We need our own tilt-and-turn welding positioner for the repair crews. Today they roll pump housings and flanges over with a chain hoist halfway through a seam. I want a square table, at least 450 mm across, that they can tack steel fixtures to. It carries 200 kg level, and 100 kg upright with the weight 100 mm off the face and 50 mm off centre. Rate the tilt for 640 N m and the rotation for 150 N m. Level to upright in 35 s, a full turn in 25 s, and a steady 300 mm/min on a 500 mm seam. It must turn endlessly at any tilt up to 60 degrees, and hold still if the power fails.

It travels by van, so one hook has to lift it: 180 kg at most. It stands on 850 x 600 mm with the table square, bolted down with four M12 anchors. The table face may be no higher than 480 mm when level, because parts come across from our low trolleys. The control cabinet stands apart and gives it 230 V and 800 W. The welding return is 500 A at 35 % duty, on an M12 cable lug. Expect spatter, grinding dust and damp. Nobody gets a finger in the gears, and no button may drive the table into the floor or the frame.

We'll build 60 a year for our own depots, and the crews repair them, so wearing parts should come from any trade counter. Aim for 4,000 euros each in parts and labour, without the cabinet. We have the usual machine and fabrication shop with lathes, mills, saws, a press brake and welding bays. Around us are laser cutters, gear cutters, hardeners, foundries, a forge, plastics and rubber moulders, platers and painters.

## Design

**1. What the ratings mean at the axes**

- The payload is 200 x 9.81 = 1962 N.
- With the table face 122 mm from the tilt axis, the upright load gives 100 x 9.81 x 0.222 = 218 N m about the tilt. Its offset gives 49 N m about the rotation. The 640 and 150 N m ratings therefore govern.
- Upright, the load's centre is 222 mm ahead of the axis. The rails reach 312 mm, so the load stays inside the feet.

**2. A low table against a square that turns**

A 500 mm table with 6 mm corner radii sweeps a 702 mm circle. To turn upright with 25 mm of floor clearance, the axis would have to stand at 351 + 25 = 376 mm. The face would then be at 498 mm, over the 480 limit.

I put the axis at 335 mm and the face at 457 mm. Upright and square, the table's edge is at 335 - 250 = 85 mm, 35 mm above the 50 mm rails. The corners would meet the floor near 82.5 degrees. Free turning ends at 65 degrees, where they are still 59 mm up. The crews need 60. The price is that the table cannot turn upright.

**3. A cradle between two side plates**

A one-sided arm would take the payload as about 440 N m of bending in one bearing (1962 N x 225 mm). Two 10 mm side plates share it instead, tied by three 30 mm bars and welded to 50 x 50 x 3 tube.

Each pivot is a 30 mm trunnion in a flanged sintered-bronze bush. The full tooth force of 4 kN plus half the payload gives 5 kN on 30 x 30 mm, or 5.5 MPa, at about half a turn a minute. Sintered bronze carries about 10 MPa at such speeds. Rolling bearings would add cost for nothing. The near pivot locates the cradle and the far one floats 2 mm each way.

**4. Tilting 640 N m with a 0.4 kW motor**

- An in-line gearmotor on the pivot loses on width. The motor alone is 130 mm long and would bring the 460 mm over the plates to 590, before any gearbox.
- A spur sector loses on torque. With an 18-tooth pinion on 64 teeth, the reducer would have to give 180 N m.
- A single-start worm on a 64-tooth wheel asks only 640 / (64 x 0.45) = 22 N m. A small size 40 reducer, 40 to 1, gives that.

The total is 2560 to 1. The motor's 1.27 N m becomes about 900 N m, with estimated efficiencies of 0.64 and 0.45. At 1350 rpm, 90 degrees takes 28.4 s. Even with lossless gears the motor brake would see only 640 / 2560 = 0.25 N m, against its 1.3.

Only 90 degrees are used, so half a wheel is enough. The worm leans 22 degrees: at full tilt it still meshes 22 degrees inside the wheel's cut edge. Lying level, straight below the pivot, it would run off the end.

The worm's 4 kN thrust goes into two 32005 taper rollers in a cartridge on the motor plate. A bronze bush steadies its front end.

**5. A wheel that any gear cutter can hob**

The teeth are hobbed straight across at 6.8 degrees, so the flanks touch at points. I estimate 1480 MPa at 640 N m, too much for soft steel. The working teeth (C45) and the worm (42CrMo4) are therefore induction-hardened to 52 HRC, which yields from a contact pressure of about 2400 MPa, and the worm is polished. A nipple in the guard greases the mesh.

Welded in, a worn half wheel would take the cradle with it. It is therefore a rim of its own, lapped onto a welded wheel plate and held by six M8 screws. At about 16 kN each and a friction of 0.12 they grip 11.5 kN, against 640 / 0.134 = 4.8 kN from the teeth.

**6. Creeping round a seam at full torque**

A 500 mm seam at 300 mm/min is 0.19 rpm. An induction motor without feedback cannot hold that, so both axes get the same servo with brake and absolute encoder.

The reducer is a size 40 again, here 50 to 1. It is rated 39 N m and could not turn the table directly. A module 2 pair of 18 and 114 teeth brings its share to 150 / (6.33 x 0.95) = 25 N m. The total is 316.7 to 1: the seam takes 60 rpm of the motor, and 1000 rpm turns the table in 19 s.

Cartridge, bearings, posts, reducer flange and motor are the same on both axes, which serves the price and the spares shelf. The spindle runs in two 30210 taper rollers. If it took the whole 640 N m as bending, its 50 mm seat would see 52 MPa.

**7. 500 A past the bearings**

Current through rollers and teeth would pit them. It goes from the table through spindle flange and gear to a copper ring, then through a sprung 20 x 50 mm brush, at about 0.5 A/mm2, to an insulated M12 stud. In one piece, the ring could be changed only with the spindle out, so it is cut in two halves between its screws.

**8. Keeping corners off floor and rails**

- A roller switch on a long cam opens at 65.75 degrees and takes away the rotation drive's enable.
- Further forward tilt is allowed only while that drive reports the table within 0.3 degrees of square. Each degree of error lowers a corner by about 4.3 mm.
- The encoder ends the travel, switches open 0.75 degrees later, and a pin in a groove stops the cradle at 1.7 degrees. With the axis at 305 mm the table's edge would then be 1.5 mm above the rails, or 1.5 - 0.3 x 4.3 = 0.2 mm at 0.3 degrees off square. That is too little for play and flex, and it traps fingers. The axis therefore stands 30 mm higher, which keeps 30 mm there, so that play and flex still leave a finger its 25.

**9. Leads and fingers**

- The cradle tilts only 90 degrees, so its leads cross in hanging loops and need no slip ring. The rotation motor's two leads are torsion cable.
- Seven plugs, no two alike, sit on a gasketed box under the cover. The cover's underside is open for cooling.
- Sheet guards enclose the gear pair and the worm.

**Making, at 60 a year**

No part repays a casting pattern or a die.

- Side plates, deck, cheek, motor plate and table: laser-cut S235, then machined. Seats that must line up are bored after welding.
- Rails, ears, ribs, tie bars: sawn stock.
- Shafts, spindle, pivots, cartridges, wheel plate: turned.
- Half wheel, table gear, pinion: hobbed.
- Cover, gear guards, worm guard, box: laser-cut and folded sheet.
- Brush holder: milled phenolic laminate.

**Assembly and service**

1. Weld and machine both frames and the cradle; paint; screw on the half wheel, its teeth already hardened.
2. Build spindle, gear, ring and table as one unit, lower it into the cradle and set the bearing preload with the nut. Hang the rotation gearmotor under the deck, then add the gear guards and the brush.
3. Fit switches, stud, tie bars and the far pivot to the far frame. Slide the cradle in, close with the near frame, and fit the near pivot from outside.
4. Add worm guard and motor plate, screw the worm into mesh, then fit the tilt gearmotor, box and cover.

With the cover off and its leads freed, either gearmotor comes off by two screws. Its brake goes with it, and a greased worm may run back, so the load must come off first. For the tilt's, the empty table must also stand upright, where the stop catches it within 1.7 degrees, or hang in a sling if the drive is dead. The brush comes out downward. The table's six screws come out one by one through a plugged 20 mm hole in the deck. With the gear guards and the brush off, each half of the ring leaves sideways once its three table screws and its gear screw are out the same way. The half wheel comes off toward the near side, after the worm is out, the cradle hangs in a sling and the near frame is off.

**Check against the brief**

- Table 450 mm: met, 500, in bare S235 that takes tack welds.
- 200 kg level, 100 kg upright: pivots and spindle are stressed well below yield. The near trunnion's 25 mm seat sees 5 kN x 43 mm, or 140 MPa, and the spindle 52, against about 275 for C45; proof load to be tested.
- Tilt 640 N m: the drive gives about 900 when running. From a standstill, with the reducer at only 0.42, its 140 % torque limit still gives 1.4 x 1.27 x 40 x 0.42 x 64 x 0.45 = 860; starting under load and wear of the point contact to be tested.
- Rotation 150 N m: about 160 at a creep, less the drag of seals, bearings and brush. The margin is thin and rests on the reducer's efficiency, which its maker must confirm before release; to be tested.
- Tilt in 35 s, turn in 25 s: met, 28.4 and 19 s plus ramps.
- Seam speed: within the servo's range; smoothness to be tested.
- Endless turning to 60 degrees: met, to 65.
- Holding without power: met by both brakes. The rotation's sees at most 150 / 316.7 = 0.47 of its 1.3 N m.
- 180 kg on one hook: estimated 150 to 160 kg, to be weighed. The M10 eye is rated 230 kg in a straight pull. The tilt drive sits behind the pivots, and the masses of the pieces put the centre of gravity about 60 mm behind the tilt axis and 10 mm to the near side. From the table's middle the machine would hang rear-low by about 19 degrees, pull the eye askew and swing. The eye therefore screws into the table 55 mm behind the middle and 15 mm to the near side, clear of the table screws, which leaves about 2 degrees. This holds only with the table level and square and the eye toward the motors, so a stamp beside the thread says so. The weighing must confirm the place.
- 850 x 600 mm: met, 746 x 542 with the table square, without the conduit. A turning table sweeps 702 mm.
- Face at 480 mm: met, 457.
- M12 anchors: met, four 14 mm holes.
- 230 V, 800 W: met; at their set speed and torque limits the two motors give about 250 and 133 W at the shaft, which leaves room for losses.
- 500 A at 35 % duty on an M12 lug: the stud fits; heating of ring and brush to be tested.
- Spatter, dust, damp: sealed sockets, and guards round the gear pair and the worm; to be tested. The half wheel's greased teeth lie bare outside the worm's guard and can carry grit into the mesh, so they need a shield or wipers.
- Fingers, floor and frame: guards, switches and 30 mm of room over the rails are in place; the interlock's logic sits in the control cabinet and needs a function test on every machine.
- Trade-counter wearing parts: met for bearings, seals, bushes and reducers only. Worm, gears and copper ring are our own parts, but the half wheel is bolted on and the ring split, so that the crews can change them. The brush is a special order, which misses the need. The holder must be suited to stock brushes that carry the 500 A between them; their size, number, springs and leads have to be worked out. Will the depots accept stocking the rest as our own spares?
- 4,000 euros: not costed; bought parts and shop hours must be priced before release. The common drive unit, bronze pivots, straight hobbing and absence of tooling serve it.

**Open points, not yet in the model that follows**

- Holding up its release: the holder for stock brushes, and the shield or wipers for the half wheel's teeth.

design.py (build123d, millimetres) builds the pieces and their assembly, and ends with product, the parts list, where each made piece names the folder of its shop programs. Its other words: bodies: what moves as one, the first standing still; joins: how the copies of a body hold; joints: a tree, each at 0 in the pose drawn; couples: gears, screws, belts and cables; followers: pushed along until they touch; springs: their two ends; cables: drawn only; order: each copy with the way it comes from, and how far; show: about six seconds of the product at work; carries: the load of its use; yearly: how many are made in a year; spec: the ratings, loads, sizes and flows of such a product; drives: what moves each axis; tools: tool points with their payload; unit: two parts of one bought reducer or screw. Part 1 of 3:

FILE: design.py
"""Tilt-and-turn welding positioner, 200 kg class, with a square table."""

import functools
import math

from build123d import *


# ---------------------------------------------------------------- axes
AXIS_H = 335  # tilt axis above the floor
TABLE_H = 122  # table face above the tilt axis
TILT = 5
TILT_MAX, TILT_FREE = 90, 65  # from level; up to TILT_FREE the turning table's corners stay 59 above the floor
SLOPE = 22  # lean of the rear edge and of the worm

# ---------------------------------------------------------------- frame
RAIL, RAIL_WALL, RAIL_R = 50, 3, 4
RAIL_L, RAIL_FRONT, RAIL_Y = 660, 312, 225
ANCHOR_D, ANCHOR_FRONT, ANCHOR_REAR = 14, 18, 25  # for M12 floor anchors, from the ends
SIDE_T, SIDE_R, SIDE_BACK = 10, 60, 164  # SIDE_BACK: rear edge from the tilt axis
SIDE_IN, SIDE_OUT = RAIL_Y - SIDE_T / 2, RAIL_Y + SIDE_T / 2
TIE_D = 30
TIES = [(42, -221), (-168, -192), (-256, -221)]  # forward and up from the tilt axis
EAR_L, EAR_W, EAR_T, EAR_TOP = 160, 50, 12, 100  # EAR_TOP: down the slope from the tilt axis
EAR_BOLT_Y, EAR_BOLT_PITCH = 246, 132
PLATE_L, PLATE_T = 520, 15  # motor plate and deck are cut from one thickness
PLATE_CORNER = (2, 20)  # eased off, so that the cover goes on within its bending tolerance
PLATE_FRONT, PLATE_MID = SIDE_BACK + EAR_T, EAR_TOP + EAR_L / 2
COVER_T, COVER_H, COVER_DEEP, COVER_GAP = 2, 208, 169, 0.5
COVER_SCREWS = (130, 224)  # down the slope from the tilt axis
PIN_D, PIN_L, PIN_IN = 6, 16, 6  # dowels, pressed into blind holes of the frames
EAR_PINS, BLOCK_PINS = 100, 24  # between the two dowels of the motor plate, and of the worm block
FRAME_WELD, DECK_WELD = 5, 7  # legs of the fillet welds

# ---------------------------------------------------------------- pivots
PIVOT_SPIGOT, PIVOT_D, PIVOT_T, PIVOT_PCD = 50, 95, 8, 78
PIVOT_BOSS_D, PIVOT_BOSS_H = 60, 20
PIVOT_WASHER_D, PIVOT_WASHER_T = 51, 5
PIVOT_BUSH = dict(bore=30, od=38, length=30, flange=46, t=4)  # ISO 2795 flanged bush
BUSH_PROUD, BUSH_RECESS_D = 0.5, 47  # both its ends stand out; its flange lies under the washer and takes the worm's side thrust
BUSH_FACE = PIVOT_BOSS_H + BUSH_PROUD  # from the side plate's outer face
BUSH_SEAT, BUSH_END = BUSH_FACE - PIVOT_BUSH["t"], BUSH_FACE - PIVOT_BUSH["length"]
TRUNNION_D, HUB_D, COLLAR_D = PIVOT_BUSH["bore"], 25, 42
END_PLAY = (0.2, 2)  # each way: the near pivot locates the cradle, the far one floats

# ---------------------------------------------------------------- fits
PRESS, SLIP, RUN, LEAD_IN = 0.035, 0.03, 0.05, 0.5  # on the shaft
BEARING_FIT, CUP_FIT, BUSH_FIT, PIN_FIT = 0.025, 0.04, 0.05, 0.02  # n6 shafts, P7 bores, s7 bushes, a dowel hole reamed under size
CLEAR = {5: 5.5, 6: 6.6, 8: 9, 10: 11}  # ISO 273 clearance holes
PITCH = {4: 0.7, 5: 0.8, 6: 1, 8: 1.25, 10: 1.5, 12: 1.75}

# ---------------------------------------------------------------- tilt gearing
PRESSURE_ANGLE = 20
WORM_D, WORM_MODULE, WORM_L = 42, 5, 80  # single start, right hand
WORM_ANGLE = math.degrees(math.asin(WORM_MODULE / WORM_D))
WORM_LEAD = round(math.pi * WORM_MODULE / math.cos(math.radians(WORM_ANGLE)), 3)
WORM_TIP_D, WORM_ROOT_D, WORM_ROOT_W = WORM_D + 2 * WORM_MODULE, WORM_D - 2.4 * WORM_MODULE, 3.8
# The hob cuts straight across, so the flanks touch the worm at points: 1290 MPa at 430 N m, 1480 at 640. Both are therefore hardened to 52 HRC,
# which yields from 2400 MPa, and the polished worm slides at 0.08 m/s in extreme-pressure grease
WHEEL = dict(module=WORM_MODULE, teeth=64, shift=0.6, helix=WORM_ANGLE, backlash=0.4)
WHEEL_R, WHEEL_T, WHEEL_Y, LOBE_R = 170, 35, -175, 30
THROAT_R, THROAT_DEPTH = 55, 2.6  # the hollow of the rim
RIM_SEAT_R, RIM_R, RIM_PCD, RIM_SCREWS, RIM_SINK_D, RIM_SINK = 122, 146, 268, 6, 15, 9  # the half wheel laps onto the wheel plate; its screws' heads are sunk
WORM_DROP = 185  # centre distance
WORM_NECK_D, WORM_TAPER, WORM_HUB_D, WORM_HUB, WORM_HUB_TAPER = 27, 25, 40, (-140, -100), 14
NOSE_D, NOSE_L = 22, 35  # the drive shaft is pinned into the worm's hub
SPRING_PIN_D, SPRING_PIN_L, SPRING_PIN_WALL, SPRING_PIN_CHAMFER, SPRING_PIN_SLOT = 8, 40, 1.5, 1.8, 0.96  # ISO 8752
WORM_BUSH = dict(bore=20, od=26, length=20, flange=32, t=3)
BLOCK_AT, BLOCK_SCREWS = 82, 50  # along the worm from the mesh; between the two screws
BLOCK_T, BLOCK_FOOT, BLOCK_FOOT_T, BLOCK_W, BLOCK_R = 20, 70, 22, 46, 8

# ---------------------------------------------------------------- cradle
DECK_W, DECK_LAP = 220, 12.5  # DECK_LAP: how far the deck lies on the wheel and the cheek
CHEEK_R, CHEEK_T, CHEEK_IN = 125, 20, 190
WHEEL_IN = WHEEL_Y + WHEEL_T / 2
RIB_H, RIB_T, RIB_X = 35, 12, 98
STOP_D, STOP_R, STOP_ANGLE, STOP_PLAY = 30, 68, 135, 2  # angles run from the front, downward
STOP_DEPTH = 15  # of the pin's groove, which is shut on the inside and stays behind the side plate
STOP_L = SIDE_OUT - CHEEK_IN - CHEEK_T + STOP_DEPTH - END_PLAY[1] - 1  # its end clears the groove's floor wherever the far pivot floats
CAM_RISE, CAM_RAMP, CAM_TOP, CAM_LEAD = 6, 5, 10, 3  # rise in mm, the rest in degrees
LEVEL_ANGLE, UPRIGHT_ANGLE, SWITCH_R, SWITCH_HOLES = 145, 120, 172, 25
SWITCH_ANGLES = {"level": LEVEL_ANGLE, "upright": UPRIGHT_ANGLE, "zone": UPRIGHT_ANGLE - TILT_MAX + TILT_FREE}
SWITCH_W, SWITCH_L, SWITCH_T, ROLLER_D, ROLLER_GAP, SWITCH_TRAVEL = 40, 40, 16, 12, 2, 5
SWITCH_BAND, SWITCH_TAB_R = (172, 50, 88, 149), 14  # radius, width, from and to

# ---------------------------------------------------------------- drive unit, the same on both axes
SMALL_BEARING = dict(bore=25, od=47, t=15, b=15, cup=11.5, corner=0.6, roller=5.2, rollers=19, angle=16, lean=14, apex=-65.17, s=74.43)  # 32005
CARTRIDGE_D, CARTRIDGE_FLANGE, CARTRIDGE_SPIGOT, CARTRIDGE_L = 88, 10, 60, 63
REDUCER_AT, MOUNT_D, MOUNT_T = 67, 90, 8  # the reducer's face; the flange on it, which sits on the cartridge's end and on two posts
POST_D, POST_OUT, POST_PITCH, POST_ENGAGED = 20, 62, 50, 12  # the posts stand beside the reducer, where a straight driver passes
POST_L = REDUCER_AT - MOUNT_T - PLATE_T
CARTRIDGE_SEATS = (25, 35)  # depth of the two cups' shoulders
SMALL_SEAL = dict(d=30, od=SMALL_BEARING["od"], w=7)
SMALL_NUT = dict(d=SMALL_BEARING["bore"], od=38, h=10.5)
NUT_PITCH, RELIEF_W, RELIEF_DEPTH = 1.5, 3, 1.2
SHAFT_L, KEY_AT = 130, 100  # behind the plate's front face
KEY_W, KEY_L, KEY_DEPTH, KEY_HUB_DEPTH = 6, 32, 3.5, 2.8  # DIN 6885
REDUCER_BORE, REDUCER_SPIGOT, REDUCER_PCD, REDUCER_THREAD = 18, 60, 75, 10  # size 40 worm reducer
REDUCER_CENTRES, REDUCER_W, REDUCER_HUB, REDUCER_R, REDUCER_FLANGE, REDUCER_FLANGE_T = 40, 68, 5, 48, 70, 12
TILT_RATIO, TURN_RATIO, TILT_RPM, TURN_RPM = 40, 50, 1350, 1000  # the motors' top speeds, as set in their drives
MOTOR_W, MOTOR_FLANGE_T, MOTOR_PCD, MOTOR_SPIGOT, MOTOR_SPIGOT_H = 60, 8, 70, 50, 3  # 60 mm servo frame
MOTOR_SHAFT, MOTOR_SHAFT_L, MOTOR_KEY, MOTOR_THREAD = 14, 30, 5, 10
MOTOR_L, BRAKE_L, ENCODER_L, MOTOR_RELIEF = 78, 32, 20, 11  # RELIEF: the corners are cut back for screws and driver

# ---------------------------------------------------------------- table and spindle
TABLE, TABLE_T, TABLE_R, TABLE_EDGE = 500, 22, 6, 1
SPIGOT_D, EYE_THREAD, EYE_TURN = 50, 10, -15
EYE_AT = (-55, -15)  # DIN 580 M10 eye in the table, close above the level machine's centre of gravity and clear of the table screws
FLANGE_D, FLANGE_T, TABLE_PCD, TABLE_SCREWS = 160, 15, 135, 6
DOWEL_D, DOWEL_L, DOWEL_IN, DOWEL_ANGLE, DOWEL_SLIP = 8, 40, 12, 30, 8.3  # it clocks spindle and gear; the screws clamp them
ACCESS_D = 20  # through deck and housing flange: each table screw in turn is brought over it, and comes out through it
GEAR = dict(module=2, teeth=114, backlash=0.12)
PINION = dict(module=2, teeth=18, backlash=0.12)
GEAR_CENTRES = GEAR["module"] * (GEAR["teeth"] + PINION["teeth"]) / 2
GEAR_T, GEAR_BORE, GEAR_RECESS, PINION_T = 25, 116, 4, 29
RING_D, RING_T, RING_CUT, RING_GAP = 212, 4, 30, 0.2  # collector ring, cut in two halves between its screws
BIG_BEARING = dict(bore=50, od=90, t=21.75, b=20, cup=17, corner=1.5, roller=9.4, rollers=20, angle=16, lean=14.12, apex=-127.99, s=143.47)  # 30210
BIG_SEAL = dict(d=70, od=BIG_BEARING["od"], w=10)
BIG_NUT = dict(d=BIG_BEARING["bore"], od=70, h=14)
HOUSING_D, HOUSING_TOP, HOUSING_BOTTOM = 110, 80, -21  # above the tilt axis
HOUSING_FLANGE_D, HOUSING_FLANGE_T, HOUSING_PCD, HOUSING_SCREWS = 150, 12, 132, 6
CONES = (68, -2)  # backs of the upper and the lower cone
CUPS = (CONES[0] - BIG_BEARING["t"], CONES[1] + BIG_BEARING["t"])
TABLE_UNDER = TABLE_H - TABLE_T
FLANGE_UNDER = TABLE_UNDER - FLANGE_T
GEAR_UNDER = FLANGE_UNDER + GEAR_RECESS - GEAR_T
RING_UNDER = GEAR_UNDER - RING_T
SPINDLE_END = CONES[1] - BIG_NUT["h"] - 1

# ---------------------------------------------------------------- welding return and wiring
BRUSH_R, BRUSH_ANGLE, BRUSH_W, BRUSH_L, BRUSH_H, BRUSH_PLAY = 94, -90, 20, 50, 35, 0.2
BRUSH_SOCKET = 15  # its lead is tamped in from below; it is changed after 12 mm of wear, when its springs have gone from 50 to 23 N
HOLDER_WALL, HOLDER_H, HOLDER_FLOOR, HOLDER_L, HOLDER_EAR_T, HOLDER_SCREWS, HOLDER_CORNER = 6, 63, 29, 92, 8, 78, 4.5
BRUSH_UNDER = RING_UNDER + HOLDER_EAR_T - BRUSH_H  # above the holder's foot
SPRING_D, SPRING_WIRE, SPRING_COILS, SPRING_FREE, SPRING_PITCH, SPRING_SEAT, SPRING_POCKET = 12, 1.1, 10, 52, 33, 13, 10
SPRING_L = BRUSH_UNDER + SPRING_POCKET - SPRING_SEAT
LUG_W, LUG_T, LUG_D, LUG_BORE, LUG_NECK, LUG_L, RETURN_D = 21, 4.5, 16.5, 13, 20, 44, 15  # 70 mm2
TERMINAL_AT, TERMINAL_HOLE, TERMINAL_FLATS, TERMINAL_PLAY = (-62, -222), 24, 20, 0.4  # two flats key it in the side plate
TERMINAL_D, TERMINAL_T, TERMINAL_THREAD, TERMINAL_STUD = 34, 8, 12, 35
BOX_Y, BOX_W, BOX_L, BOX_H, BOX_T, BOX_FLANGE, BOX_LAND = 165, 130, 90, 48, 1.5, 18, 3  # LAND: its ends stand out, for the seal weld
GASKET_T, GASKET_SQUEEZE, GASKET_OUT, GASKET_IN = 2, 0.3, 5, 7
BOX_SCREWS, BOX_STUD_AT, POWER_D, SIGNAL_D, PLUG_L = (110, 112), (-48, -20), 23, 16, 46
# Each lead's place on the box, thread and pins: no two plugs are alike
LEADS = {"Tilt": ((44, 20), POWER_D, 6), "Rotation": ((44, -20), POWER_D, 8), "Tilt encoder": ((10, 20), SIGNAL_D, 6), "Rotation encoder": ((10, -20), SIGNAL_D, 8),
         "Level": ((-48, 20), SIGNAL_D, 2), "Upright": ((-20, 20), SIGNAL_D, 3), "Zone": ((-20, -20), SIGNAL_D, 4)}
TAG_W, TAG_L, TAG_T, TAG_D = 9, 14, 1, 4
FITTING_D, FITTING_AT, FITTING_L, FITTING_GRIP, FITTING_CLAW, SUPPLY_D = 25, 25, 35, 20, 0.7, 17
CLIP_YS, CLIP_DROPS, CLIP_D, CLIP_T = (40, 80), (216, 184), 8, 1.6  # DROPS: for the rotation's power and encoder leads

# ---------------------------------------------------------------- guards
GEAR_GUARD_T, GEAR_GUARD_W, GEAR_GUARD_L, GEAR_GUARD_Y, GEAR_GUARD_SCREWS = 2.5, 240, 288, 22, 200  # inside sizes
GEAR_GUARD_H = TABLE_UNDER - 4  # no finger passes under the table
WORM_GUARD_T, WORM_GUARD_R, WORM_GUARD_FLANGE, WORM_GUARD_SCREWS = 2, 28, 26, (16, 30)  # SCREWS: from the web, and between them
WORM_GUARD_ENDS = (BLOCK_AT - BLOCK_T / 2 - 2, -78)  # along the worm: the lower leg reaches the block, the upper one the wheel
STRIP_L, STRIP_W, STRIP_T = 250, 22, 5  # closes the slot between the wheel and the near side plate
NIP_T, NIP_TOP, NIP_SCREWS = 3, 38, (30, 17)  # on the worm block's front, up to 3.5 from the teeth, where they run in
NIPPLE_AT, CLINCH_SHANK, CLINCH_H = (0, 12), 8.7, 4  # the grease nipple points at the mesh
GUARD_ENGAGED = 8

# ---------------------------------------------------------------- conduit
CONDUIT_D, CONDUIT_BORE, CONDUIT_RIB, CONDUIT_PITCH, CONDUIT_BEND = 28.5, 23, 1.5, 5, 60
CONDUIT_WAY = [(-334, 30, 73), (-317, -80, 71), (-303, -160, 68), (-311, -212, 66), (-336, -238, 62),
               (-372, -249, 54), (-419, -246, 42), (-468, -230, 30), (-511, -204, 21), (-553, -167, 16), (-587, -132, 15)]


# ================================================================ helpers
def polar(r, degrees):
    return r * math.cos(math.radians(degrees)), r * math.sin(math.radians(degrees))


def ring_of(pcd, count, start=0):
    return [polar(pcd / 2, start + 360 * k / count) for k in range(count)]


def grid(dx, dy):
    return [(i * dx / 2, j * dy / 2) for i, j in ((1, 1), (-1, 1), (-1, -1), (1, -1))]


def sloped(along, down):
    """A place on the side plate, given along the worm and down the slope from the tilt axis."""
    (ax, az), (dx, dz) = polar(along, -SLOPE), polar(down, -90 - SLOPE)
    return ax + dx, az + dz


def chamfered(points):
    """A profile of (r, z) points; a third number chamfers that corner."""
    out = []
    for k, (r, z, *size) in enumerate(points):
        for other in (points[k - 1], points[(k + 1) % len(points)]) if size else ():
            run = math.dist((r, z), other[:2])
            out.append((r + (other[0] - r) * size[0] / run, z + (other[1] - z) * size[0] / run))
        out += [] if size else [(r, z)]
    return out


def section(points):
    """Half the section of a round piece, to revolve about Z."""
    corners = [Vector(r, 0, z) for r, z in chamfered(points)]
    return Face(Wire.make_polygon(corners))


def tapped_depths(d, engaged):
    """Depth of thread and of tap drill for a screw that goes in so far."""
    return math.ceil(engaged + 1.5 * PITCH[d]), math.ceil(engaged + 1.5 * PITCH[d]) + math.ceil(1.6 * PITCH[d])


def blind_thread(d, engaged):
    """Half the section of a blind tapped hole, running down from z = 0."""
    thread, drilled = tapped_depths(d, engaged)
    core = round(d - PITCH[d], 1) / 2
    return [(0, 0), (d / 2, 0), (d / 2, -thread), (core, -thread), (core, -drilled), (0, -drilled - 0.6 * core)]


def tap_hole(d, engaged):
    return Solid.revolve(section(blind_thread(d, engaged)), 360, Axis.Z)


def tooth_gap(module, teeth, backlash, shift=0, helix=0):
    """One involute tooth space, centred on +X."""
    lean = math.cos(math.radians(helix))
    angle = math.atan(math.tan(math.radians(PRESSURE_ANGLE)) / lean)
    pitch_r = module * teeth / 2 / lean
    base_r, root_r, out_r = pitch_r * math.cos(angle), pitch_r + (shift - 1.25) * module, pitch_r + (shift + 1.5) * module
    half = (math.pi * module / lean / 2 - 2 * shift * module * math.tan(angle) + backlash) / (2 * pitch_r) - math.tan(angle) + angle
    start = max(base_r, root_r)
    radii = [start + (out_r - start) * (k / 5) ** 1.5 for k in range(6)]
    flank = [(r, math.degrees(half + math.tan(math.acos(base_r / r)) - math.acos(base_r / r))) for r in radii]
    left, right = ([Vector(polar(r, side * a)) for r, a in flank] for side in (1, -1))
    foot = [Vector(polar(root_r, side * flank[0][1])) for side in (1, -1)]
    edges = [Edge.make_spline(left), Edge.make_line(left[-1], right[-1]), Edge.make_spline(right), Edge.make_three_point_arc(foot[0], (root_r, 0), foot[1])]
    if root_r < base_r:
        edges += [Edge.make_line(foot[0], left[0]), Edge.make_line(foot[1], right[0])]
    return Face(Wire(edges))


def tip_radius(gear):
    return gear["module"] * (gear["teeth"] + 2) / 2


LOW = (Align.CENTER, Align.CENTER, Align.MIN)
HIGH = (Align.CENTER, Align.CENTER, Align.MAX)
BLOCK_HOLES = [sloped(BLOCK_AT, WORM_DROP + side * BLOCK_SCREWS / 2) for side in (-1, 1)]
STOP_AT = polar(STOP_R, -STOP_ANGLE)
PIVOT_HOLES = ring_of(PIVOT_PCD, 4, 45)
REDUCER_HOLES = ring_of(REDUCER_PCD, 4, 45)
CARTRIDGE_HOLES = ring_of(REDUCER_PCD, 4)
MOTOR_HOLES = ring_of(MOTOR_PCD, 4, 45)
TABLE_HOLES = ring_of(TABLE_PCD, TABLE_SCREWS)
HOUSING_HOLES = ring_of(HOUSING_PCD, HOUSING_SCREWS, 180 / HOUSING_SCREWS)
ACCESS_AT = TABLE_HOLES[1]
GEAR_HOLES = ring_of(TABLE_PCD, 2, 90)  # gear and ring stay on the spindle when the table is off
POST_PLACES = [(-POST_OUT, side * POST_PITCH / 2) for side in (-1, 1)]
NEAR_PINS = [sloped(BLOCK_AT, WORM_DROP + side * BLOCK_PINS / 2) for side in (-1, 1)]
FAR_PINS = [sloped(BLOCK_AT, WORM_DROP), polar(SWITCH_R, -(LEVEL_ANGLE + UPRIGHT_ANGLE) / 2)]
PIN_TIGHT, PIN_FREE, PIN_DEPTH = PIN_D - PIN_FIT, PIN_D + SLIP, PIN_IN + 0.5
DOWEL_AT = polar(TABLE_PCD / 2, DOWEL_ANGLE)


# ================================================================ frame
ANCHORS = [(RAIL_FRONT - ANCHOR_FRONT, 0), (RAIL_FRONT - RAIL_L + ANCHOR_REAR, 0)]


def make_rail():
    rear = RAIL_FRONT - RAIL_L
    with BuildPart() as rail:
        with BuildSketch(Plane.YZ.offset(rear)):
            with Locations((0, RAIL / 2)):
                RectangleRounded(RAIL, RAIL, RAIL_R)
                RectangleRounded(RAIL - 2 * RAIL_WALL, RAIL - 2 * RAIL_WALL, RAIL_R - RAIL_WALL, mode=Mode.SUBTRACT)
        extrude(amount=RAIL_L)
        with BuildSketch(Plane.XZ):  # both ends are cut at 45 degrees
            Polygon((rear, 0), (RAIL_FRONT, 0), (RAIL_FRONT - RAIL, RAIL), (rear + RAIL, RAIL), align=None)
        extrude(amount=RAIL, both=True, mode=Mode.INTERSECT)
        with Locations(*ANCHORS):
            Cylinder(ANCHOR_D / 2, RAIL_WALL, align=LOW, mode=Mode.SUBTRACT)
    return rail.part


def side_rear(z):
    """Where the sloped rear edge lies at that height."""
    return (z * math.sin(math.radians(SLOPE)) - SIDE_BACK) / math.cos(math.radians(SLOPE)), z


def side_plate(pins, inside):
    """inside: the z of the face that has the dowels."""
    foot = RAIL - AXIS_H
    with BuildPart() as plate:
        with BuildSketch():
            with BuildLine():
                Polyline((0, SIDE_R), side_rear(SIDE_R), side_rear(foot), (SIDE_R, foot), (SIDE_R, 0))
                CenterArc((0, 0), SIDE_R, 0, 90)
            make_face()
        extrude(amount=SIDE_T)
        for d, places in [(PIVOT_SPIGOT, [(0, 0)]), (6, PIVOT_HOLES), (CLEAR[10], TIES), (CLEAR[8], BLOCK_HOLES)]:
            with Locations(*places):
                Hole(d / 2)
        with Locations(*[(x, y, inside) for x, y in pins]):
            Cylinder(PIN_TIGHT / 2, 2 * PIN_DEPTH, mode=Mode.SUBTRACT)
    return plate.part


def make_near_side_plate():
    return side_plate(NEAR_PINS, 0)


STOP_HOLE = STOP_D + 0.3


def flatted(d, flats):
    with BuildSketch(mode=Mode.PRIVATE) as outline:
        Circle(d / 2)
        Rectangle(2 * d, flats, mode=Mode.INTERSECT)
    return outline.sketch


def terminal_window():
    return Pos(*TERMINAL_AT) * flatted(TERMINAL_HOLE, TERMINAL_FLATS)


def make_far_side_plate():
    with BuildPart() as plate:
        add(side_plate(FAR_PINS, SIDE_T))
        with Locations(STOP_AT):
            Hole(STOP_HOLE / 2)
        extrude(terminal_window(), SIDE_T, dir=(0, 0, 1), mode=Mode.SUBTRACT)
    return plate.part


EAR_HOLES = [(side * EAR_BOLT_PITCH / 2, EAR_BOLT_Y - (PLATE_L - EAR_W) / 2) for side in (-1, 1)]
EAR_PIN_HOLES = [(side * EAR_PINS / 2, RAIL_Y - (PLATE_L - EAR_W) / 2) for side in (-1, 1)]  # both ears are alike; the near one takes the dowels


def make_ear():
    with BuildPart() as ear:
        Box(EAR_L, EAR_W, EAR_T, align=LOW)
        with Locations(*EAR_HOLES):
            Hole(CLEAR[10] / 2)
        with Locations(*EAR_PIN_HOLES):
            Cylinder(PIN_TIGHT / 2, PIN_DEPTH, align=LOW, mode=Mode.SUBTRACT)
    return ear.part


RAIL_WELD_L, DECK_WELD_L = SIDE_R - side_rear(RAIL - AXIS_H)[0], DECK_W / 2 - LOBE_R - 1


def make_weld(leg, length):
    """A fillet bead along x, in the corner between +y and +z."""
    with BuildPart() as bead:
        with BuildSketch(Plane.YZ):
            with BuildLine():
                Polyline((leg, 0), (0, 0), (0, leg))
                RadiusArc((0, leg), (leg, 0), 1.5 * leg)
            make_face()
        extrude(amount=length / 2, both=True)
        with BuildSketch():  # it runs out round at both ends
            SlotOverall(length, 2 * leg + 1)
        extrude(amount=leg + 1, mode=Mode.INTERSECT)
    return bead.part


TIE_ENGAGED = 18


def make_tie_bar():
    with BuildPart() as bar:
        Cylinder(TIE_D / 2, 2 * SIDE_IN)
        with Locations(Pos(0, 0, SIDE_IN), Pos(0, 0, -SIDE_IN) * Rot(180, 0, 0)):
            add(tap_hole(10, TIE_ENGAGED), mode=Mode.SUBTRACT)
    return bar.part


def make_stop_pin():
    with BuildPart() as pin:
        Cylinder(STOP_D / 2, STOP_L, align=LOW)
    return pin.part


# On the motor plate x runs across the machine and y up the slope
PLATE_WORM = (WHEEL_Y, PLATE_MID - WORM_DROP)
PLATE_BOLTS = grid(2 * EAR_BOLT_Y, EAR_BOLT_PITCH)
PLATE_BOX_SCREWS = [(BOX_Y + x, y) for x, y in grid(*BOX_SCREWS)]
PLATE_EARTH = (BOX_Y, BOX_L / 4)
PLATE_CLIPS = [(y, PLATE_MID - drop) for drop in CLIP_DROPS for y in CLIP_YS]
PLATE_PINS = [(-RAIL_Y, side * EAR_PINS / 2) for side in (-1, 1)]
PLATE_POSTS = [(PLATE_WORM[0] + y, PLATE_WORM[1] - x) for x, y in POST_PLACES]
PLATE_GUARD_SCREWS = [(WHEEL_Y + WORM_GUARD_R + WORM_GUARD_SCREWS[0], PLATE_WORM[1] + side * WORM_GUARD_SCREWS[1] / 2) for side in (-1, 1)]
COVER_ENGAGED = 10


def make_motor_plate():
    with BuildPart() as plate:
        with BuildSketch():
            x, y = PLATE_L / 2, EAR_L / 2
            end = [(x - PLATE_CORNER[0], -y), (x, PLATE_CORNER[1] - y), (x, y - PLATE_CORNER[1]), (x - PLATE_CORNER[0], y)]
            Polygon(*end, *[(-u, -v) for u, v in end], align=None)
        extrude(amount=PLATE_T)
        with Locations(PLATE_WORM):
            Hole(CARTRIDGE_SPIGOT / 2)
            with Locations(*CARTRIDGE_HOLES):
                Hole(6 / 2)
        for d, places in ((CLEAR[10], PLATE_BOLTS), (CLEAR[8], PLATE_POSTS), (PIN_FREE, PLATE_PINS)):
            with Locations(*places):
                Hole(d / 2)
        with Locations(*PLATE_BOX_SCREWS, PLATE_EARTH, *PLATE_CLIPS, *PLATE_GUARD_SCREWS):
            Hole(5 / 2)
        with Locations(*[Pos(side * PLATE_L / 2, PLATE_MID - down, PLATE_T / 2) * Rot(0, side * 90, 0) for side in (-1, 1) for down in COVER_SCREWS]):
            add(tap_hole(6, COVER_ENGAGED), mode=Mode.SUBTRACT)
    return plate.part


def bent_strip(legs, t, radius):
    """Section of sheet that runs through square bends; legs: the corners of its middle line."""
    with BuildLine(mode=Mode.PRIVATE) as middle:
        FilletPolyline(*legs, radius=radius + t / 2)
    wire = middle.wire()
    with BuildSketch(mode=Mode.PRIVATE) as strip:
        trace(wire, t)
    return strip.sketch


COVER_HOLE_X = PLATE_T / 2
COVER_HOLE_ZS = [down - EAR_TOP + COVER_GAP for down in COVER_SCREWS]
CORNER_GAP = 0.5  # between the flanges of a folded corner; the cover's two are then welded shut and ground flush


def make_cover():
    """Lies on its top: z = 0 is the inside of the top, x runs back from the open front."""
    t, half, high = COVER_T, PLATE_L / 2, COVER_H - COVER_T
    flat = COVER_DEEP - 2 * t
    with BuildPart() as cover:
        with BuildSketch(Plane.YZ):  # top and both sides
            add(bent_strip([(-half - t / 2, high), (-half - t / 2, -t / 2), (half + t / 2, -t / 2), (half + t / 2, high)], t, t))
        extrude(amount=flat)
        with BuildSketch(Plane.XZ):  # back; its underside is open for cooling air
            add(bent_strip([(flat - t, -t / 2), (COVER_DEEP - t / 2, -t / 2), (COVER_DEEP - t / 2, high)], t, t))
        extrude(amount=half - t, both=True)
        for side in (-1, 1):  # the sides reach past the back
            with Locations((flat + t, side * (half + t / 2), (high + 2 * t) / 2)):
                Box(2 * t, t, high - 2 * t)
        with Locations((COVER_DEEP - t / 2, 0, (high + 2 * t) / 2)):
            Box(t, 2 * (half - CORNER_GAP), high - 2 * t)
        with Locations(*[Pos(COVER_HOLE_X, 0, z) * Rot(90, 0, 0) for z in COVER_HOLE_ZS]):
            Cylinder(CLEAR[6] / 2, PLATE_L + 4 * t, mode=Mode.SUBTRACT)
    return cover.part


# ================================================================ pivots
PIVOT_OUTSIDE = [
    ((PIVOT_SPIGOT - SLIP) / 2, BUSH_END + BUSH_PROUD, 1), ((PIVOT_SPIGOT - SLIP) / 2, 0), (PIVOT_D / 2, 0, LEAD_IN), (PIVOT_D / 2, PIVOT_T, LEAD_IN),
    (PIVOT_BOSS_D / 2, PIVOT_T), (PIVOT_BOSS_D / 2, PIVOT_BOSS_H, 1)]
PIVOT_PROFILE = [
    *PIVOT_OUTSIDE, (BUSH_RECESS_D / 2, PIVOT_BOSS_H, LEAD_IN), (BUSH_RECESS_D / 2, BUSH_SEAT),
    (PIVOT_BUSH["od"] / 2, BUSH_SEAT, LEAD_IN), (PIVOT_BUSH["od"] / 2, BUSH_END + BUSH_PROUD, LEAD_IN)]


def make_pivot_flange():
    with BuildPart() as flange:
        revolve(section(PIVOT_PROFILE), Axis.Z)
        with Locations(*PIVOT_HOLES):
            Hole(CLEAR[6] / 2)
    return flange.part


PIVOT_WASHER_PROFILE = [(CLEAR[10] / 2, 0), (PIVOT_WASHER_D / 2, 0), (PIVOT_WASHER_D / 2, PIVOT_WASHER_T, LEAD_IN), (CLEAR[10] / 2, PIVOT_WASHER_T)]


def make_pivot_washer():
    with BuildPart() as washer:
        revolve(section(PIVOT_WASHER_PROFILE), Axis.Z)
    return washer.part


TRUNNION_ENGAGED = 18


def trunnion_profile(inner, hub, play):
    """z = 0 is the outer end; inner: the hub's inner face from the machine's middle; hub: its thickness."""
    outer = SIDE_OUT + BUSH_FACE + play
    collar, seat, end = SIDE_OUT + BUSH_END - play - outer, inner + hub - outer, inner - outer
    tight, free = (HUB_D + PRESS) / 2, (TRUNNION_D - RUN) / 2
    return [(0, end), (tight, end, 1), (tight, seat), (COLLAR_D / 2, seat, LEAD_IN), (COLLAR_D / 2, collar, LEAD_IN), (free, collar), (free, 0, 1), (0, 0)]


NEAR_TRUNNION_PROFILE = trunnion_profile(-WHEEL_IN, WHEEL_T, END_PLAY[0])
FAR_TRUNNION_PROFILE = trunnion_profile(CHEEK_IN, CHEEK_T, END_PLAY[1])


def trunnion(profile):
    with BuildPart() as pin:
        revolve(section(profile), Axis.Z)
        add(tap_hole(10, TRUNNION_ENGAGED), mode=Mode.SUBTRACT)
    return pin.part


def make_near_trunnion():
    return trunnion(NEAR_TRUNNION_PROFILE)


def make_far_trunnion():
    return trunnion(FAR_TRUNNION_PROFILE)


# ================================================================ cradle
HUB_MOUTH = 1  # chamfer under the trunnion's collar
DOG_HOLES = [(-40, -100), (40, -100)]  # hold wheel plate and cheek on the machines
RIM_HOLES = [polar(RIM_PCD / 2, -(k + 0.5) * 180 / RIM_SCREWS) for k in range(RIM_SCREWS)]


def wheel_outline():
    with BuildSketch(mode=Mode.PRIVATE) as outline:
        Circle(RIM_R - 0.5)
        split(bisect_by=Plane.XZ)
        Circle(LOBE_R)
    return outline.sketch


def make_wheel_plate():
    """Its edge is stepped on the near side, where the toothed half wheel is screwed on."""
    with BuildPart() as plate:
        extrude(wheel_outline(), WHEEL_T / 2, both=True)
        with BuildSketch():
            Circle(RIM_R)
            Circle(RIM_SEAT_R - SLIP / 2, mode=Mode.SUBTRACT)
        extrude(amount=WHEEL_T, mode=Mode.SUBTRACT)
        with Locations((0, 0, WHEEL_T / 2)):
            CounterSinkHole(HUB_D / 2, HUB_D / 2 + HUB_MOUTH, counter_sink_angle=90)
        for d, places in ((CLEAR[8], DOG_HOLES), (8, RIM_HOLES)):
            with Locations(*places):
                Hole(d / 2)
    return plate.part


def make_half_wheel():
    twist = math.degrees(WHEEL_T * math.sin(math.radians(WORM_ANGLE)) * 2 / (WHEEL["module"] * WHEEL["teeth"]))
    gap = Solid.make_loft([(Pos(0, 0, side * WHEEL_T / 2) * Rot(0, 0, side * twist / 2) * tooth_gap(**WHEEL)).outer_wire() for side in (-1.02, 1.02)], ruled=True)
    with BuildPart() as wheel:
        with BuildSketch():
            Circle(WHEEL_R)
            split(bisect_by=Plane.XZ)
            Circle(RIM_SEAT_R, mode=Mode.SUBTRACT)
        extrude(amount=WHEEL_T / 2, both=True)
        Cylinder(RIM_R, WHEEL_T, align=HIGH, mode=Mode.SUBTRACT)
        Torus(WHEEL_R - THROAT_DEPTH + THROAT_R, THROAT_R, mode=Mode.SUBTRACT)
        with PolarLocations(0, WHEEL["teeth"] // 2 + 1, 180, 180, endpoint=True):
            add(gap, mode=Mode.SUBTRACT)
        with Locations(*RIM_HOLES):
            Hole(CLEAR[8] / 2)
        with Locations(*[(x, y, WHEEL_T / 2) for x, y in RIM_HOLES]):
            Cylinder(RIM_SINK_D / 2, RIM_SINK, align=HIGH, mode=Mode.SUBTRACT)
    return wheel.part


# Where each cam's top begins and ends. A switch opens when it is 2 mm in, 0.75 degrees after its angle of tilt;
# the long cam meets the zone switch first, and keeps it open until and after it meets the upright one.
LEVEL_CAM = (LEVEL_ANGLE + CAM_LEAD, LEVEL_ANGLE + CAM_LEAD + CAM_TOP)
LONG_CAM = (0, UPRIGHT_ANGLE - TILT_MAX - CAM_LEAD)


def stop_groove():
    """The stop pin meets its ends 1.7 degrees beyond level and upright."""
    with BuildSketch(mode=Mode.PRIVATE) as groove:
        with BuildLine(mode=Mode.PRIVATE) as travel:
            CenterArc((0, 0), STOP_R, -STOP_ANGLE, TILT_MAX)
        SlotArc(travel.edge(), STOP_D + 2 * STOP_PLAY)
    return groove.sketch


def make_cheek():
    top = CHEEK_R + CAM_RISE
    with BuildPart() as cheek:
        with BuildSketch():
            Circle(CHEEK_R)
            for start, end in (LEVEL_CAM, LONG_CAM):
                with BuildLine():
                    Polyline(polar(top, -start), polar(CHEEK_R, CAM_RAMP - start), (0, 0), polar(CHEEK_R, -end - CAM_RAMP), polar(top, -end))
                    CenterArc((0, 0), top, -end, end - start)
                make_face()
            split(bisect_by=Plane.XZ)
            Circle(LOBE_R)
        extrude(amount=CHEEK_T)
        extrude(stop_groove(), STOP_DEPTH, dir=(0, 0, 1), mode=Mode.SUBTRACT)
        with Locations(*DOG_HOLES):
            Hole(CLEAR[8] / 2)
        with Locations(Rot(180, 0, 0)):
            CounterSinkHole(HUB_D / 2, HUB_D / 2 + HUB_MOUTH, counter_sink_angle=90)
    return cheek.part


BRUSH_PLACE = Rot(0, 0, BRUSH_ANGLE) * Pos(BRUSH_R, 0)  # the holder goes up through the deck, and comes out downward with its brush
HOLDER_W, HOLDER_BODY = BRUSH_W + 2 * HOLDER_WALL, BRUSH_L + 2 * HOLDER_WALL
HOLDER_HOLES = [(0, side * HOLDER_SCREWS / 2) for side in (-1, 1)]
DECK_HOLDER_HOLES = [tuple((BRUSH_PLACE * Pos(*at)).position)[:2] for at in HOLDER_HOLES]
DECK_PINION = (0, GEAR_CENTRES)
DECK_POSTS = [(-x, GEAR_CENTRES - y) for x, y in POST_PLACES]
DECK_GUARD_SCREWS = [(x, GEAR_GUARD_Y + y) for x, y in grid(GEAR_GUARD_W, GEAR_GUARD_SCREWS)]


def brush_window():
    with BuildSketch(mode=Mode.PRIVATE) as window:
        with Locations(BRUSH_PLACE):
            RectangleRounded(HOLDER_W + 1, HOLDER_BODY + 1, 1)
    return window.sketch


def make_deck():
    with BuildPart() as deck:
        with BuildSketch():
            with Locations((0, (WHEEL_IN + CHEEK_IN) / 2)):
                Rectangle(DECK_W, CHEEK_IN - WHEEL_IN + 2 * DECK_LAP)
            with Locations((0, GEAR_GUARD_Y)):  # wider under the table gear
                Rectangle(GEAR_GUARD_W, GEAR_GUARD_L - 2 * GEAR_GUARD_T)
            with Locations((0, WHEEL_IN - DECK_LAP), (0, CHEEK_IN + DECK_LAP)):  # notches round the two hubs
                Rectangle(2 * LOBE_R + 1, 2 * DECK_LAP, mode=Mode.SUBTRACT)
            add(brush_window(), mode=Mode.SUBTRACT)
        extrude(amount=PLATE_T)
        with Locations((0, 0, PLATE_T)):
            CounterSinkHole(HOUSING_D / 2, HOUSING_D / 2 + 1, counter_sink_angle=90)
        with Locations(DECK_PINION):
            Hole(CARTRIDGE_SPIGOT / 2)
            with Locations(*CARTRIDGE_HOLES):
                Hole(6 / 2)
        for d, places in ((8, HOUSING_HOLES), (5, DECK_HOLDER_HOLES), (CLEAR[8], DECK_POSTS), (ACCESS_D, [ACCESS_AT])):
            with Locations(*places):
                Hole(d / 2)
        with Locations(*[Pos(x, y, PLATE_T / 2) * Rot(0, math.copysign(90, x), 0) for x, y in DECK_GUARD_SCREWS]):
            add(tap_hole(5, GUARD_ENGAGED), mode=Mode.SUBTRACT)
    return deck.part


RIB_L, RIB_Y, RIB_CLIP = CHEEK_IN - WHEEL_IN, (WHEEL_IN + CHEEK_IN) / 2, (-15, -26)  # RIB_CLIP: M5 for the clip of the welding return
RIB_LEAD_CLIPS, CLIP_ENGAGED = [(0, -150, -RIB_H), (0, -108, -RIB_H)], 9  # M5 for the clips of the rotation's power and encoder leads


def make_rib():
    with BuildPart() as rib:
        Box(RIB_T, RIB_L, RIB_H, align=HIGH)
        with Locations(Pos(0, *RIB_CLIP) * Rot(0, 90, 0)):
            Hole(5 / 2)
        with Locations(*[Pos(*place) * Rot(180, 0, 0) for place in RIB_LEAD_CLIPS]):
            add(tap_hole(5, CLIP_ENGAGED), mode=Mode.SUBTRACT)
    return rib.part


SWITCH_PLACES = [Rot(0, 0, -a) * Pos(SWITCH_R, 0) for a in SWITCH_ANGLES.values()]
SWITCH_SCREWS = [tuple((place * Pos(0, side * SWITCH_HOLES / 2)).position)[:2] for place in SWITCH_PLACES for side in (-1, 1)]

SWITCH_PIN_HOLE = PIN_D + 0.2


def make_switch_plate():
    radius, width, start, end = SWITCH_BAND
    with BuildPart() as plate:
        with BuildSketch():
            with BuildLine(mode=Mode.PRIVATE) as band:
                CenterArc((0, 0), radius, -end, end - start)
            SlotArc(band.edge(), width)
            with Locations(sloped(BLOCK_AT, WORM_DROP)):
                SlotCenterToCenter(BLOCK_SCREWS, 2 * SWITCH_TAB_R, rotation=90 - SLOPE)
        extrude(amount=SIDE_T)
        for d, places in ((8, BLOCK_HOLES), (5, SWITCH_SCREWS), (SWITCH_PIN_HOLE, FAR_PINS)):
            with Locations(*places):
                Hole(d / 2)
    return plate.part


# ================================================================ drive cartridge and its shafts; z = 0 is the plate's front face
CONE_BACKS = (CARTRIDGE_SEATS[0] - SMALL_BEARING["t"], CARTRIDGE_SEATS[1] + SMALL_BEARING["t"])
CARTRIDGE_SEAT, CARTRIDGE_R = -PLATE_T - CARTRIDGE_FLANGE, (CARTRIDGE_SPIGOT - SLIP) / 2  # SEAT: under its screws' heads
CARTRIDGE_OUTSIDE = [
    (CARTRIDGE_R, -CARTRIDGE_L, 1), (CARTRIDGE_R, CARTRIDGE_SEAT), (CARTRIDGE_D / 2, CARTRIDGE_SEAT, LEAD_IN),
    (CARTRIDGE_D / 2, -PLATE_T, 1), (CARTRIDGE_R, -PLATE_T), (CARTRIDGE_R, 0, 1)]
CARTRIDGE_BORE, CARTRIDGE_WEB = SMALL_BEARING["od"] - CUP_FIT, 40
CARTRIDGE_INSIDE = [
    (CARTRIDGE_BORE / 2, 0, LEAD_IN), (CARTRIDGE_BORE / 2, -CARTRIDGE_SEATS[0]), (CARTRIDGE_WEB / 2, -CARTRIDGE_SEATS[0]),
    (CARTRIDGE_WEB / 2, -CARTRIDGE_SEATS[1]), (CARTRIDGE_BORE / 2, -CARTRIDGE_SEATS[1]), (CARTRIDGE_BORE / 2, -CARTRIDGE_L, LEAD_IN)]
CARTRIDGE_PROFILE = CARTRIDGE_OUTSIDE + CARTRIDGE_INSIDE


def make_bearing_cartridge():
    with BuildPart() as cartridge:
        revolve(section(CARTRIDGE_PROFILE), Axis.Z)
        with Locations(*CARTRIDGE_HOLES):
            Hole(CLEAR[6] / 2)
    return cartridge.part


def make_reducer_flange():
    """z = 0 lies on the reducer. Its bore takes the reducer's spigot from one side and the cartridge from the other."""
    land = POST_D / 2 + 2
    with BuildPart() as flange:
        with BuildSketch():
            Circle(MOUNT_D / 2)
            RectangleRounded(POST_OUT + land, POST_PITCH + 2 * land, land, align=(Align.MAX, Align.CENTER))
        extrude(amount=MOUNT_T)
        with Locations(Pos(0, 0, MOUNT_T), Rot(180, 0, 0)):
            CounterSinkHole(REDUCER_SPIGOT / 2, REDUCER_SPIGOT / 2 + LEAD_IN, counter_sink_angle=90)
        for d, places in ((CLEAR[6], REDUCER_HOLES), (CLEAR[8], POST_PLACES)):
            with Locations(*places):
                Hole(d / 2)
    return flange.part


POST_PROFILE = [(0, 0), (POST_D / 2, 0, LEAD_IN), (POST_D / 2, POST_L, LEAD_IN), (0, POST_L)]


def make_reducer_post():
    with BuildPart() as post:
        revolve(section(POST_PROFILE), Axis.Z)
        with Locations(Pos(0, 0, POST_L), Rot(180, 0, 0)):
            add(tap_hole(8, POST_ENGAGED), mode=Mode.SUBTRACT)
    return post.part


SHAFT_THREAD = (1 - CONE_BACKS[1] - RELIEF_W, REDUCER_HUB + 0.5 - REDUCER_AT)  # M25 x 1.5, from the relief to its end
SHAFT_SEAT = (SMALL_BEARING["bore"] + BEARING_FIT, SHAFT_THREAD[0] + RELIEF_W, -CONE_BACKS[0])  # ground: diameter, from, to
SHAFT_TAIL = [
    (0, -SHAFT_L), ((REDUCER_BORE - SLIP) / 2, -SHAFT_L, 1), ((REDUCER_BORE - SLIP) / 2, SHAFT_THREAD[1]),
    (SMALL_NUT["d"] / 2, SHAFT_THREAD[1], 1), (SMALL_NUT["d"] / 2, SHAFT_THREAD[0]),
    (SMALL_NUT["d"] / 2 - RELIEF_DEPTH, SHAFT_THREAD[0]), (SMALL_NUT["d"] / 2 - RELIEF_DEPTH, SHAFT_THREAD[0] + RELIEF_W),
    (SHAFT_SEAT[0] / 2, SHAFT_SEAT[1]), (SHAFT_SEAT[0] / 2, SHAFT_SEAT[2]), (SMALL_SEAL["d"] / 2, SHAFT_SEAT[2], LEAD_IN)]


def keyway():
    with BuildSketch(Plane.YZ.offset(REDUCER_BORE / 2 - KEY_DEPTH), mode=Mode.PRIVATE) as floor:
        with Locations((0, -KEY_AT)):
            SlotOverall(KEY_L, KEY_W, rotation=90)
    return floor.sketch


PINION_UNDER = GEAR_UNDER - PLATE_T - (PINION_T - GEAR_T) / 2
PINION_PROFILE = [*SHAFT_TAIL, (SMALL_SEAL["d"] / 2, PINION_UNDER), (tip_radius(PINION), PINION_UNDER, 1), (tip_radius(PINION), PINION_UNDER + PINION_T, 1), (0, PINION_UNDER + PINION_T)]


def make_pinion_shaft():
    gap = Solid.extrude(Pos(0, 0, PINION_UNDER) * tooth_gap(**PINION), (0, 0, PINION_T))
    with BuildPart() as shaft:
        revolve(section(PINION_PROFILE), Axis.Z)
        with PolarLocations(0, PINION["teeth"]):
            add(gap, mode=Mode.SUBTRACT)
        extrude(keyway(), KEY_W, mode=Mode.SUBTRACT)
    return shaft.part


NOSE_ROOT = PLATE_FRONT + WORM_HUB[0]
NOSE = (NOSE_D - SLIP, NOSE_ROOT, NOSE_ROOT + NOSE_L)  # ground: diameter, from, to
DRIVE_SHAFT_PROFILE = [*SHAFT_TAIL, (SMALL_SEAL["d"] / 2, NOSE_ROOT, LEAD_IN), (NOSE[0] / 2, NOSE_ROOT), (NOSE[0] / 2, NOSE[2], 1), (0, NOSE[2])]


def make_drive_shaft():
    with BuildPart() as shaft:
        revolve(section(DRIVE_SHAFT_PROFILE), Axis.Z)
        extrude(keyway(), KEY_W, mode=Mode.SUBTRACT)
        with Locations(Pos(0, 0, NOSE_ROOT + NOSE_L / 2) * Rot(0, 90, 0)):
            Hole(SPRING_PIN_D / 2)
    return shaft.part


BLOCK_END = BLOCK_AT + BLOCK_T / 2
WORM_END = BLOCK_END - 1
WORM_SHOULDER = BLOCK_AT - BLOCK_T / 2 - WORM_BUSH["t"] - 2
SOCKET_DEPTH = NOSE_L + 2
WORM_JOURNAL = (WORM_BUSH["bore"] - RUN, WORM_SHOULDER, WORM_END)  # ground: diameter, from, to
WORM_SOCKET = (NOSE_D, WORM_HUB[0], WORM_HUB[0] + SOCKET_DEPTH)
WORM_OUTSIDE = [
    (WORM_HUB_D / 2, WORM_HUB[0], 1), (WORM_HUB_D / 2, WORM_HUB[1]), (WORM_NECK_D / 2, WORM_HUB[1] + WORM_HUB_TAPER), (WORM_NECK_D / 2, -WORM_L / 2 - WORM_TAPER),
    (WORM_TIP_D / 2, -WORM_L / 2), (WORM_TIP_D / 2, WORM_L / 2), (WORM_NECK_D / 2, WORM_L / 2 + WORM_TAPER), (WORM_NECK_D / 2, WORM_SHOULDER, LEAD_IN),
    (WORM_JOURNAL[0] / 2, WORM_SHOULDER), (WORM_JOURNAL[0] / 2, WORM_END, 1)]
WORM_PROFILE = [*WORM_OUTSIDE, (0, WORM_END), (0, WORM_SOCKET[2]), (NOSE_D / 2, WORM_SOCKET[2]), (NOSE_D / 2, WORM_SOCKET[1], 1)]


def make_worm():
    """z = 0 is the mesh; there the middle of the groove lies on +X."""
    root, top = WORM_ROOT_D / 2, WORM_TIP_D / 2 + 1
    wide = WORM_ROOT_W / 2 + (top - root) * math.tan(math.radians(PRESSURE_ANGLE))
    groove = section([(root, -WORM_ROOT_W / 2), (top, -wide), (top, wide), (root, WORM_ROOT_W / 2)])
    turn = Solid.sweep(groove, Wire([Edge.make_helix(WORM_LEAD, WORM_LEAD, WORM_D / 2)]), is_frenet=True)
    with BuildPart() as worm:
        revolve(section(WORM_PROFILE), Axis.Z)
        for k in range(-5, 5):
            add(Pos(0, 0, k * WORM_LEAD) * turn, mode=Mode.SUBTRACT)
        with Locations(Pos(0, 0, WORM_HUB[0] + NOSE_L / 2) * Rot(0, 90, 0)):
            Hole(SPRING_PIN_D / 2)
    return worm.part


BLOCK_REACH = SIDE_IN + WHEEL_Y  # from the side plate to the worm


def block_outline():
    with BuildSketch(mode=Mode.PRIVATE) as outline:
        with Locations((0, -BLOCK_REACH)):
            Rectangle(BLOCK_FOOT, BLOCK_FOOT_T, align=(Align.CENTER, Align.MIN))
            Rectangle(BLOCK_W, BLOCK_REACH + WORM_GUARD_R, align=(Align.CENTER, Align.MIN))
        fillet([v for v in outline.vertices() if abs(abs(v.X) - BLOCK_W / 2) < 0.01 and v.Y > 1 - BLOCK_REACH], BLOCK_R)
    return outline.sketch


BLOCK_ENGAGED, BLOCK_PIN_DEPTH = 13, PIN_L - PIN_IN + 1
NIP_HOLES = [(side * NIP_SCREWS[0] / 2, NIP_SCREWS[1]) for side in (-1, 1)]

def make_worm_block():
    with BuildPart() as block:
        extrude(block_outline(), BLOCK_T, dir=(0, 0, -1))
        CounterSinkHole(WORM_BUSH["od"] / 2, WORM_BUSH["od"] / 2 + LEAD_IN, counter_sink_angle=90)
        with Locations(*[Pos(side * BLOCK_SCREWS / 2, -BLOCK_REACH, -BLOCK_T / 2) * Rot(90, 0, 0) for side in (-1, 1)]):
            add(tap_hole(8, BLOCK_ENGAGED), mode=Mode.SUBTRACT)
        with Locations(*[Pos(side * BLOCK_PINS / 2, -BLOCK_REACH, -BLOCK_T / 2) * Rot(90, 0, 0) for side in (-1, 1)]):
            Cylinder(PIN_FREE / 2, BLOCK_PIN_DEPTH, align=HIGH, mode=Mode.SUBTRACT)
        with Locations(Pos(0, WORM_GUARD_R, -BLOCK_T / 2) * Rot(-90, 0, 0), *[Pos(x, y, -BLOCK_T) * Rot(180, 0, 0) for x, y in NIP_HOLES]):
            add(tap_hole(5, GUARD_ENGAGED), mode=Mode.SUBTRACT)
    return block.part


# ================================================================ guards
GEAR_GUARD_HOLES = [(PLATE_T / 2, side * GEAR_GUARD_SCREWS / 2) for side in (-1, 1)]
GEAR_GUARD_FOOT, GEAR_GUARD_LEG = PLATE_T + CORNER_GAP, GEAR_GUARD_W / 2 - CORNER_GAP


def make_gear_guard():
    """One of two halves round table gear, pinion and brush. It lies on its long wall; x runs up from the deck's underside."""
    t, half = GEAR_GUARD_T, (GEAR_GUARD_L + GEAR_GUARD_T) / 2
    with BuildPart() as guard:
        with BuildSketch(Plane.YZ.offset(GEAR_GUARD_FOOT)):
            add(bent_strip([(-half, GEAR_GUARD_LEG), (-half, -t / 2), (half, -t / 2), (half, GEAR_GUARD_LEG)], t, t))
        extrude(amount=GEAR_GUARD_H - GEAR_GUARD_FOOT)
        Box(GEAR_GUARD_FOOT, GEAR_GUARD_L - 2 * t, t, align=(Align.MIN, Align.CENTER, Align.MAX))  # lies on the deck's edge
        with Locations(*GEAR_GUARD_HOLES):
            Hole(CLEAR[5] / 2)
    return guard.part


WORM_GUARD_LEGS, WORM_GUARD_SLOT = (WORM_GUARD_R + BLOCK_REACH - 1, 54), 9
WORM_GUARD_NOTCH = (2 - SIDE_BACK, WORM_GUARD_R + WHEEL_Y + PLATE_L / 2 - EAR_W - 2)  # its corner, clear of the ear
WORM_GUARD_HOLES = [(side * WORM_GUARD_SCREWS[1] / 2, -WORM_GUARD_SCREWS[0]) for side in (-1, 1)]
WORM_GUARD_SHIELD = (WORM_GUARD_ENDS[1] + WORM_GUARD_T, 50)  # from there on the web stands so high beside the wheel's teeth


def make_worm_guard():
    """A channel that the near side plate closes. It lies on its web; x runs along the worm from the mesh, y up the slope."""
    t, half = WORM_GUARD_T, WORM_GUARD_R + WORM_GUARD_T / 2
    rear = 2 * t - PLATE_FRONT
    with BuildPart() as guard:
        with BuildSketch(Plane.XZ):  # the web and its flange on the motor plate
            add(bent_strip([(t / 2 - PLATE_FRONT, -WORM_GUARD_FLANGE), (t / 2 - PLATE_FRONT, -t / 2), (WORM_END, -t / 2)], t, t))
        extrude(amount=WORM_GUARD_R - t, both=True)
        with Locations((WORM_GUARD_SHIELD[0], 0)):
            Box(WORM_END - WORM_GUARD_SHIELD[0], WORM_GUARD_SHIELD[1], t, align=(Align.MIN, Align.MIN, Align.MAX))
        for side, end, leg in zip((-1, 1), WORM_GUARD_ENDS, WORM_GUARD_LEGS):
            with BuildSketch(Plane.YZ.offset(rear)):
                add(bent_strip([(0, -t / 2), (side * half, -t / 2), (side * half, leg)], t, t))
            extrude(amount=end - rear)
        with Locations((WORM_GUARD_NOTCH[0], 0, WORM_GUARD_NOTCH[1])):
            Box(EAR_W, 4 * half, EAR_W, align=(Align.MAX, Align.CENTER, Align.MIN), mode=Mode.SUBTRACT)
        with Locations(*[Pos(-PLATE_FRONT, *place) * Rot(0, 90, 0) for place in WORM_GUARD_HOLES]):
            Cylinder(CLEAR[5] / 2, t, align=LOW, mode=Mode.SUBTRACT)
        with BuildSketch():
            with Locations((BLOCK_AT, 0)):
                SlotOverall(WORM_GUARD_SLOT, CLEAR[5])
            with Locations(NIPPLE_AT):
                Circle(CLINCH_SHANK / 2)
        extrude(amount=-t, mode=Mode.SUBTRACT)
    return guard.part


def make_nip_guard():
    """It shuts the channel's front and the bush; x runs up the slope from the worm."""
    with BuildPart() as guard:
        with BuildSketch():
            with Locations((NIP_TOP, 1 - BLOCK_REACH)):
                RectangleRounded(NIP_TOP + BLOCK_W / 2, BLOCK_REACH - 1 + WORM_GUARD_R + WORM_GUARD_T, 2, align=(Align.MAX, Align.MIN))
        extrude(amount=NIP_T)
        with Locations(*NIP_HOLES):
            Hole(CLEAR[5] / 2)
    return guard.part


def make_guard_strip():
    with BuildPart() as strip:
        Box(STRIP_L, STRIP_W, STRIP_T, align=LOW)
    return strip.part


# ================================================================ spindle and table; z = 0 is the tilt axis
HOUSING_BORE, HOUSING_WEB = BIG_BEARING["od"] - CUP_FIT, 79
HOUSING_OUTSIDE = [
    ((HOUSING_D - RUN) / 2, HOUSING_BOTTOM, 1), ((HOUSING_D - RUN) / 2, PLATE_T), (HOUSING_FLANGE_D / 2, PLATE_T, LEAD_IN),
    (HOUSING_FLANGE_D / 2, PLATE_T + HOUSING_FLANGE_T, LEAD_IN), (HOUSING_D / 2, PLATE_T + HOUSING_FLANGE_T), (HOUSING_D / 2, HOUSING_TOP, 1)]
HOUSING_INSIDE = [
    (HOUSING_BORE / 2, HOUSING_TOP, 1), (HOUSING_BORE / 2, CUPS[0]), (HOUSING_WEB / 2, CUPS[0]),
    (HOUSING_WEB / 2, CUPS[1]), (HOUSING_BORE / 2, CUPS[1]), (HOUSING_BORE / 2, HOUSING_BOTTOM, 1)]
HOUSING_PROFILE = HOUSING_OUTSIDE + HOUSING_INSIDE


def make_spindle_housing():
    with BuildPart() as housing:
        revolve(section(HOUSING_PROFILE), Axis.Z)
        with Locations(*HOUSING_HOLES):
            Hole(CLEAR[8] / 2)
        with Locations(ACCESS_AT):
            Hole(ACCESS_D / 2)
    return housing.part


SPINDLE_THREAD = (CONES[1] + 1 - RELIEF_W, SPINDLE_END)  # M50 x 1.5, from the relief to its end
SPINDLE_SEAT = (BIG_BEARING["bore"] + BEARING_FIT, SPINDLE_THREAD[0] + RELIEF_W, CONES[0])  # ground: diameter, from, to
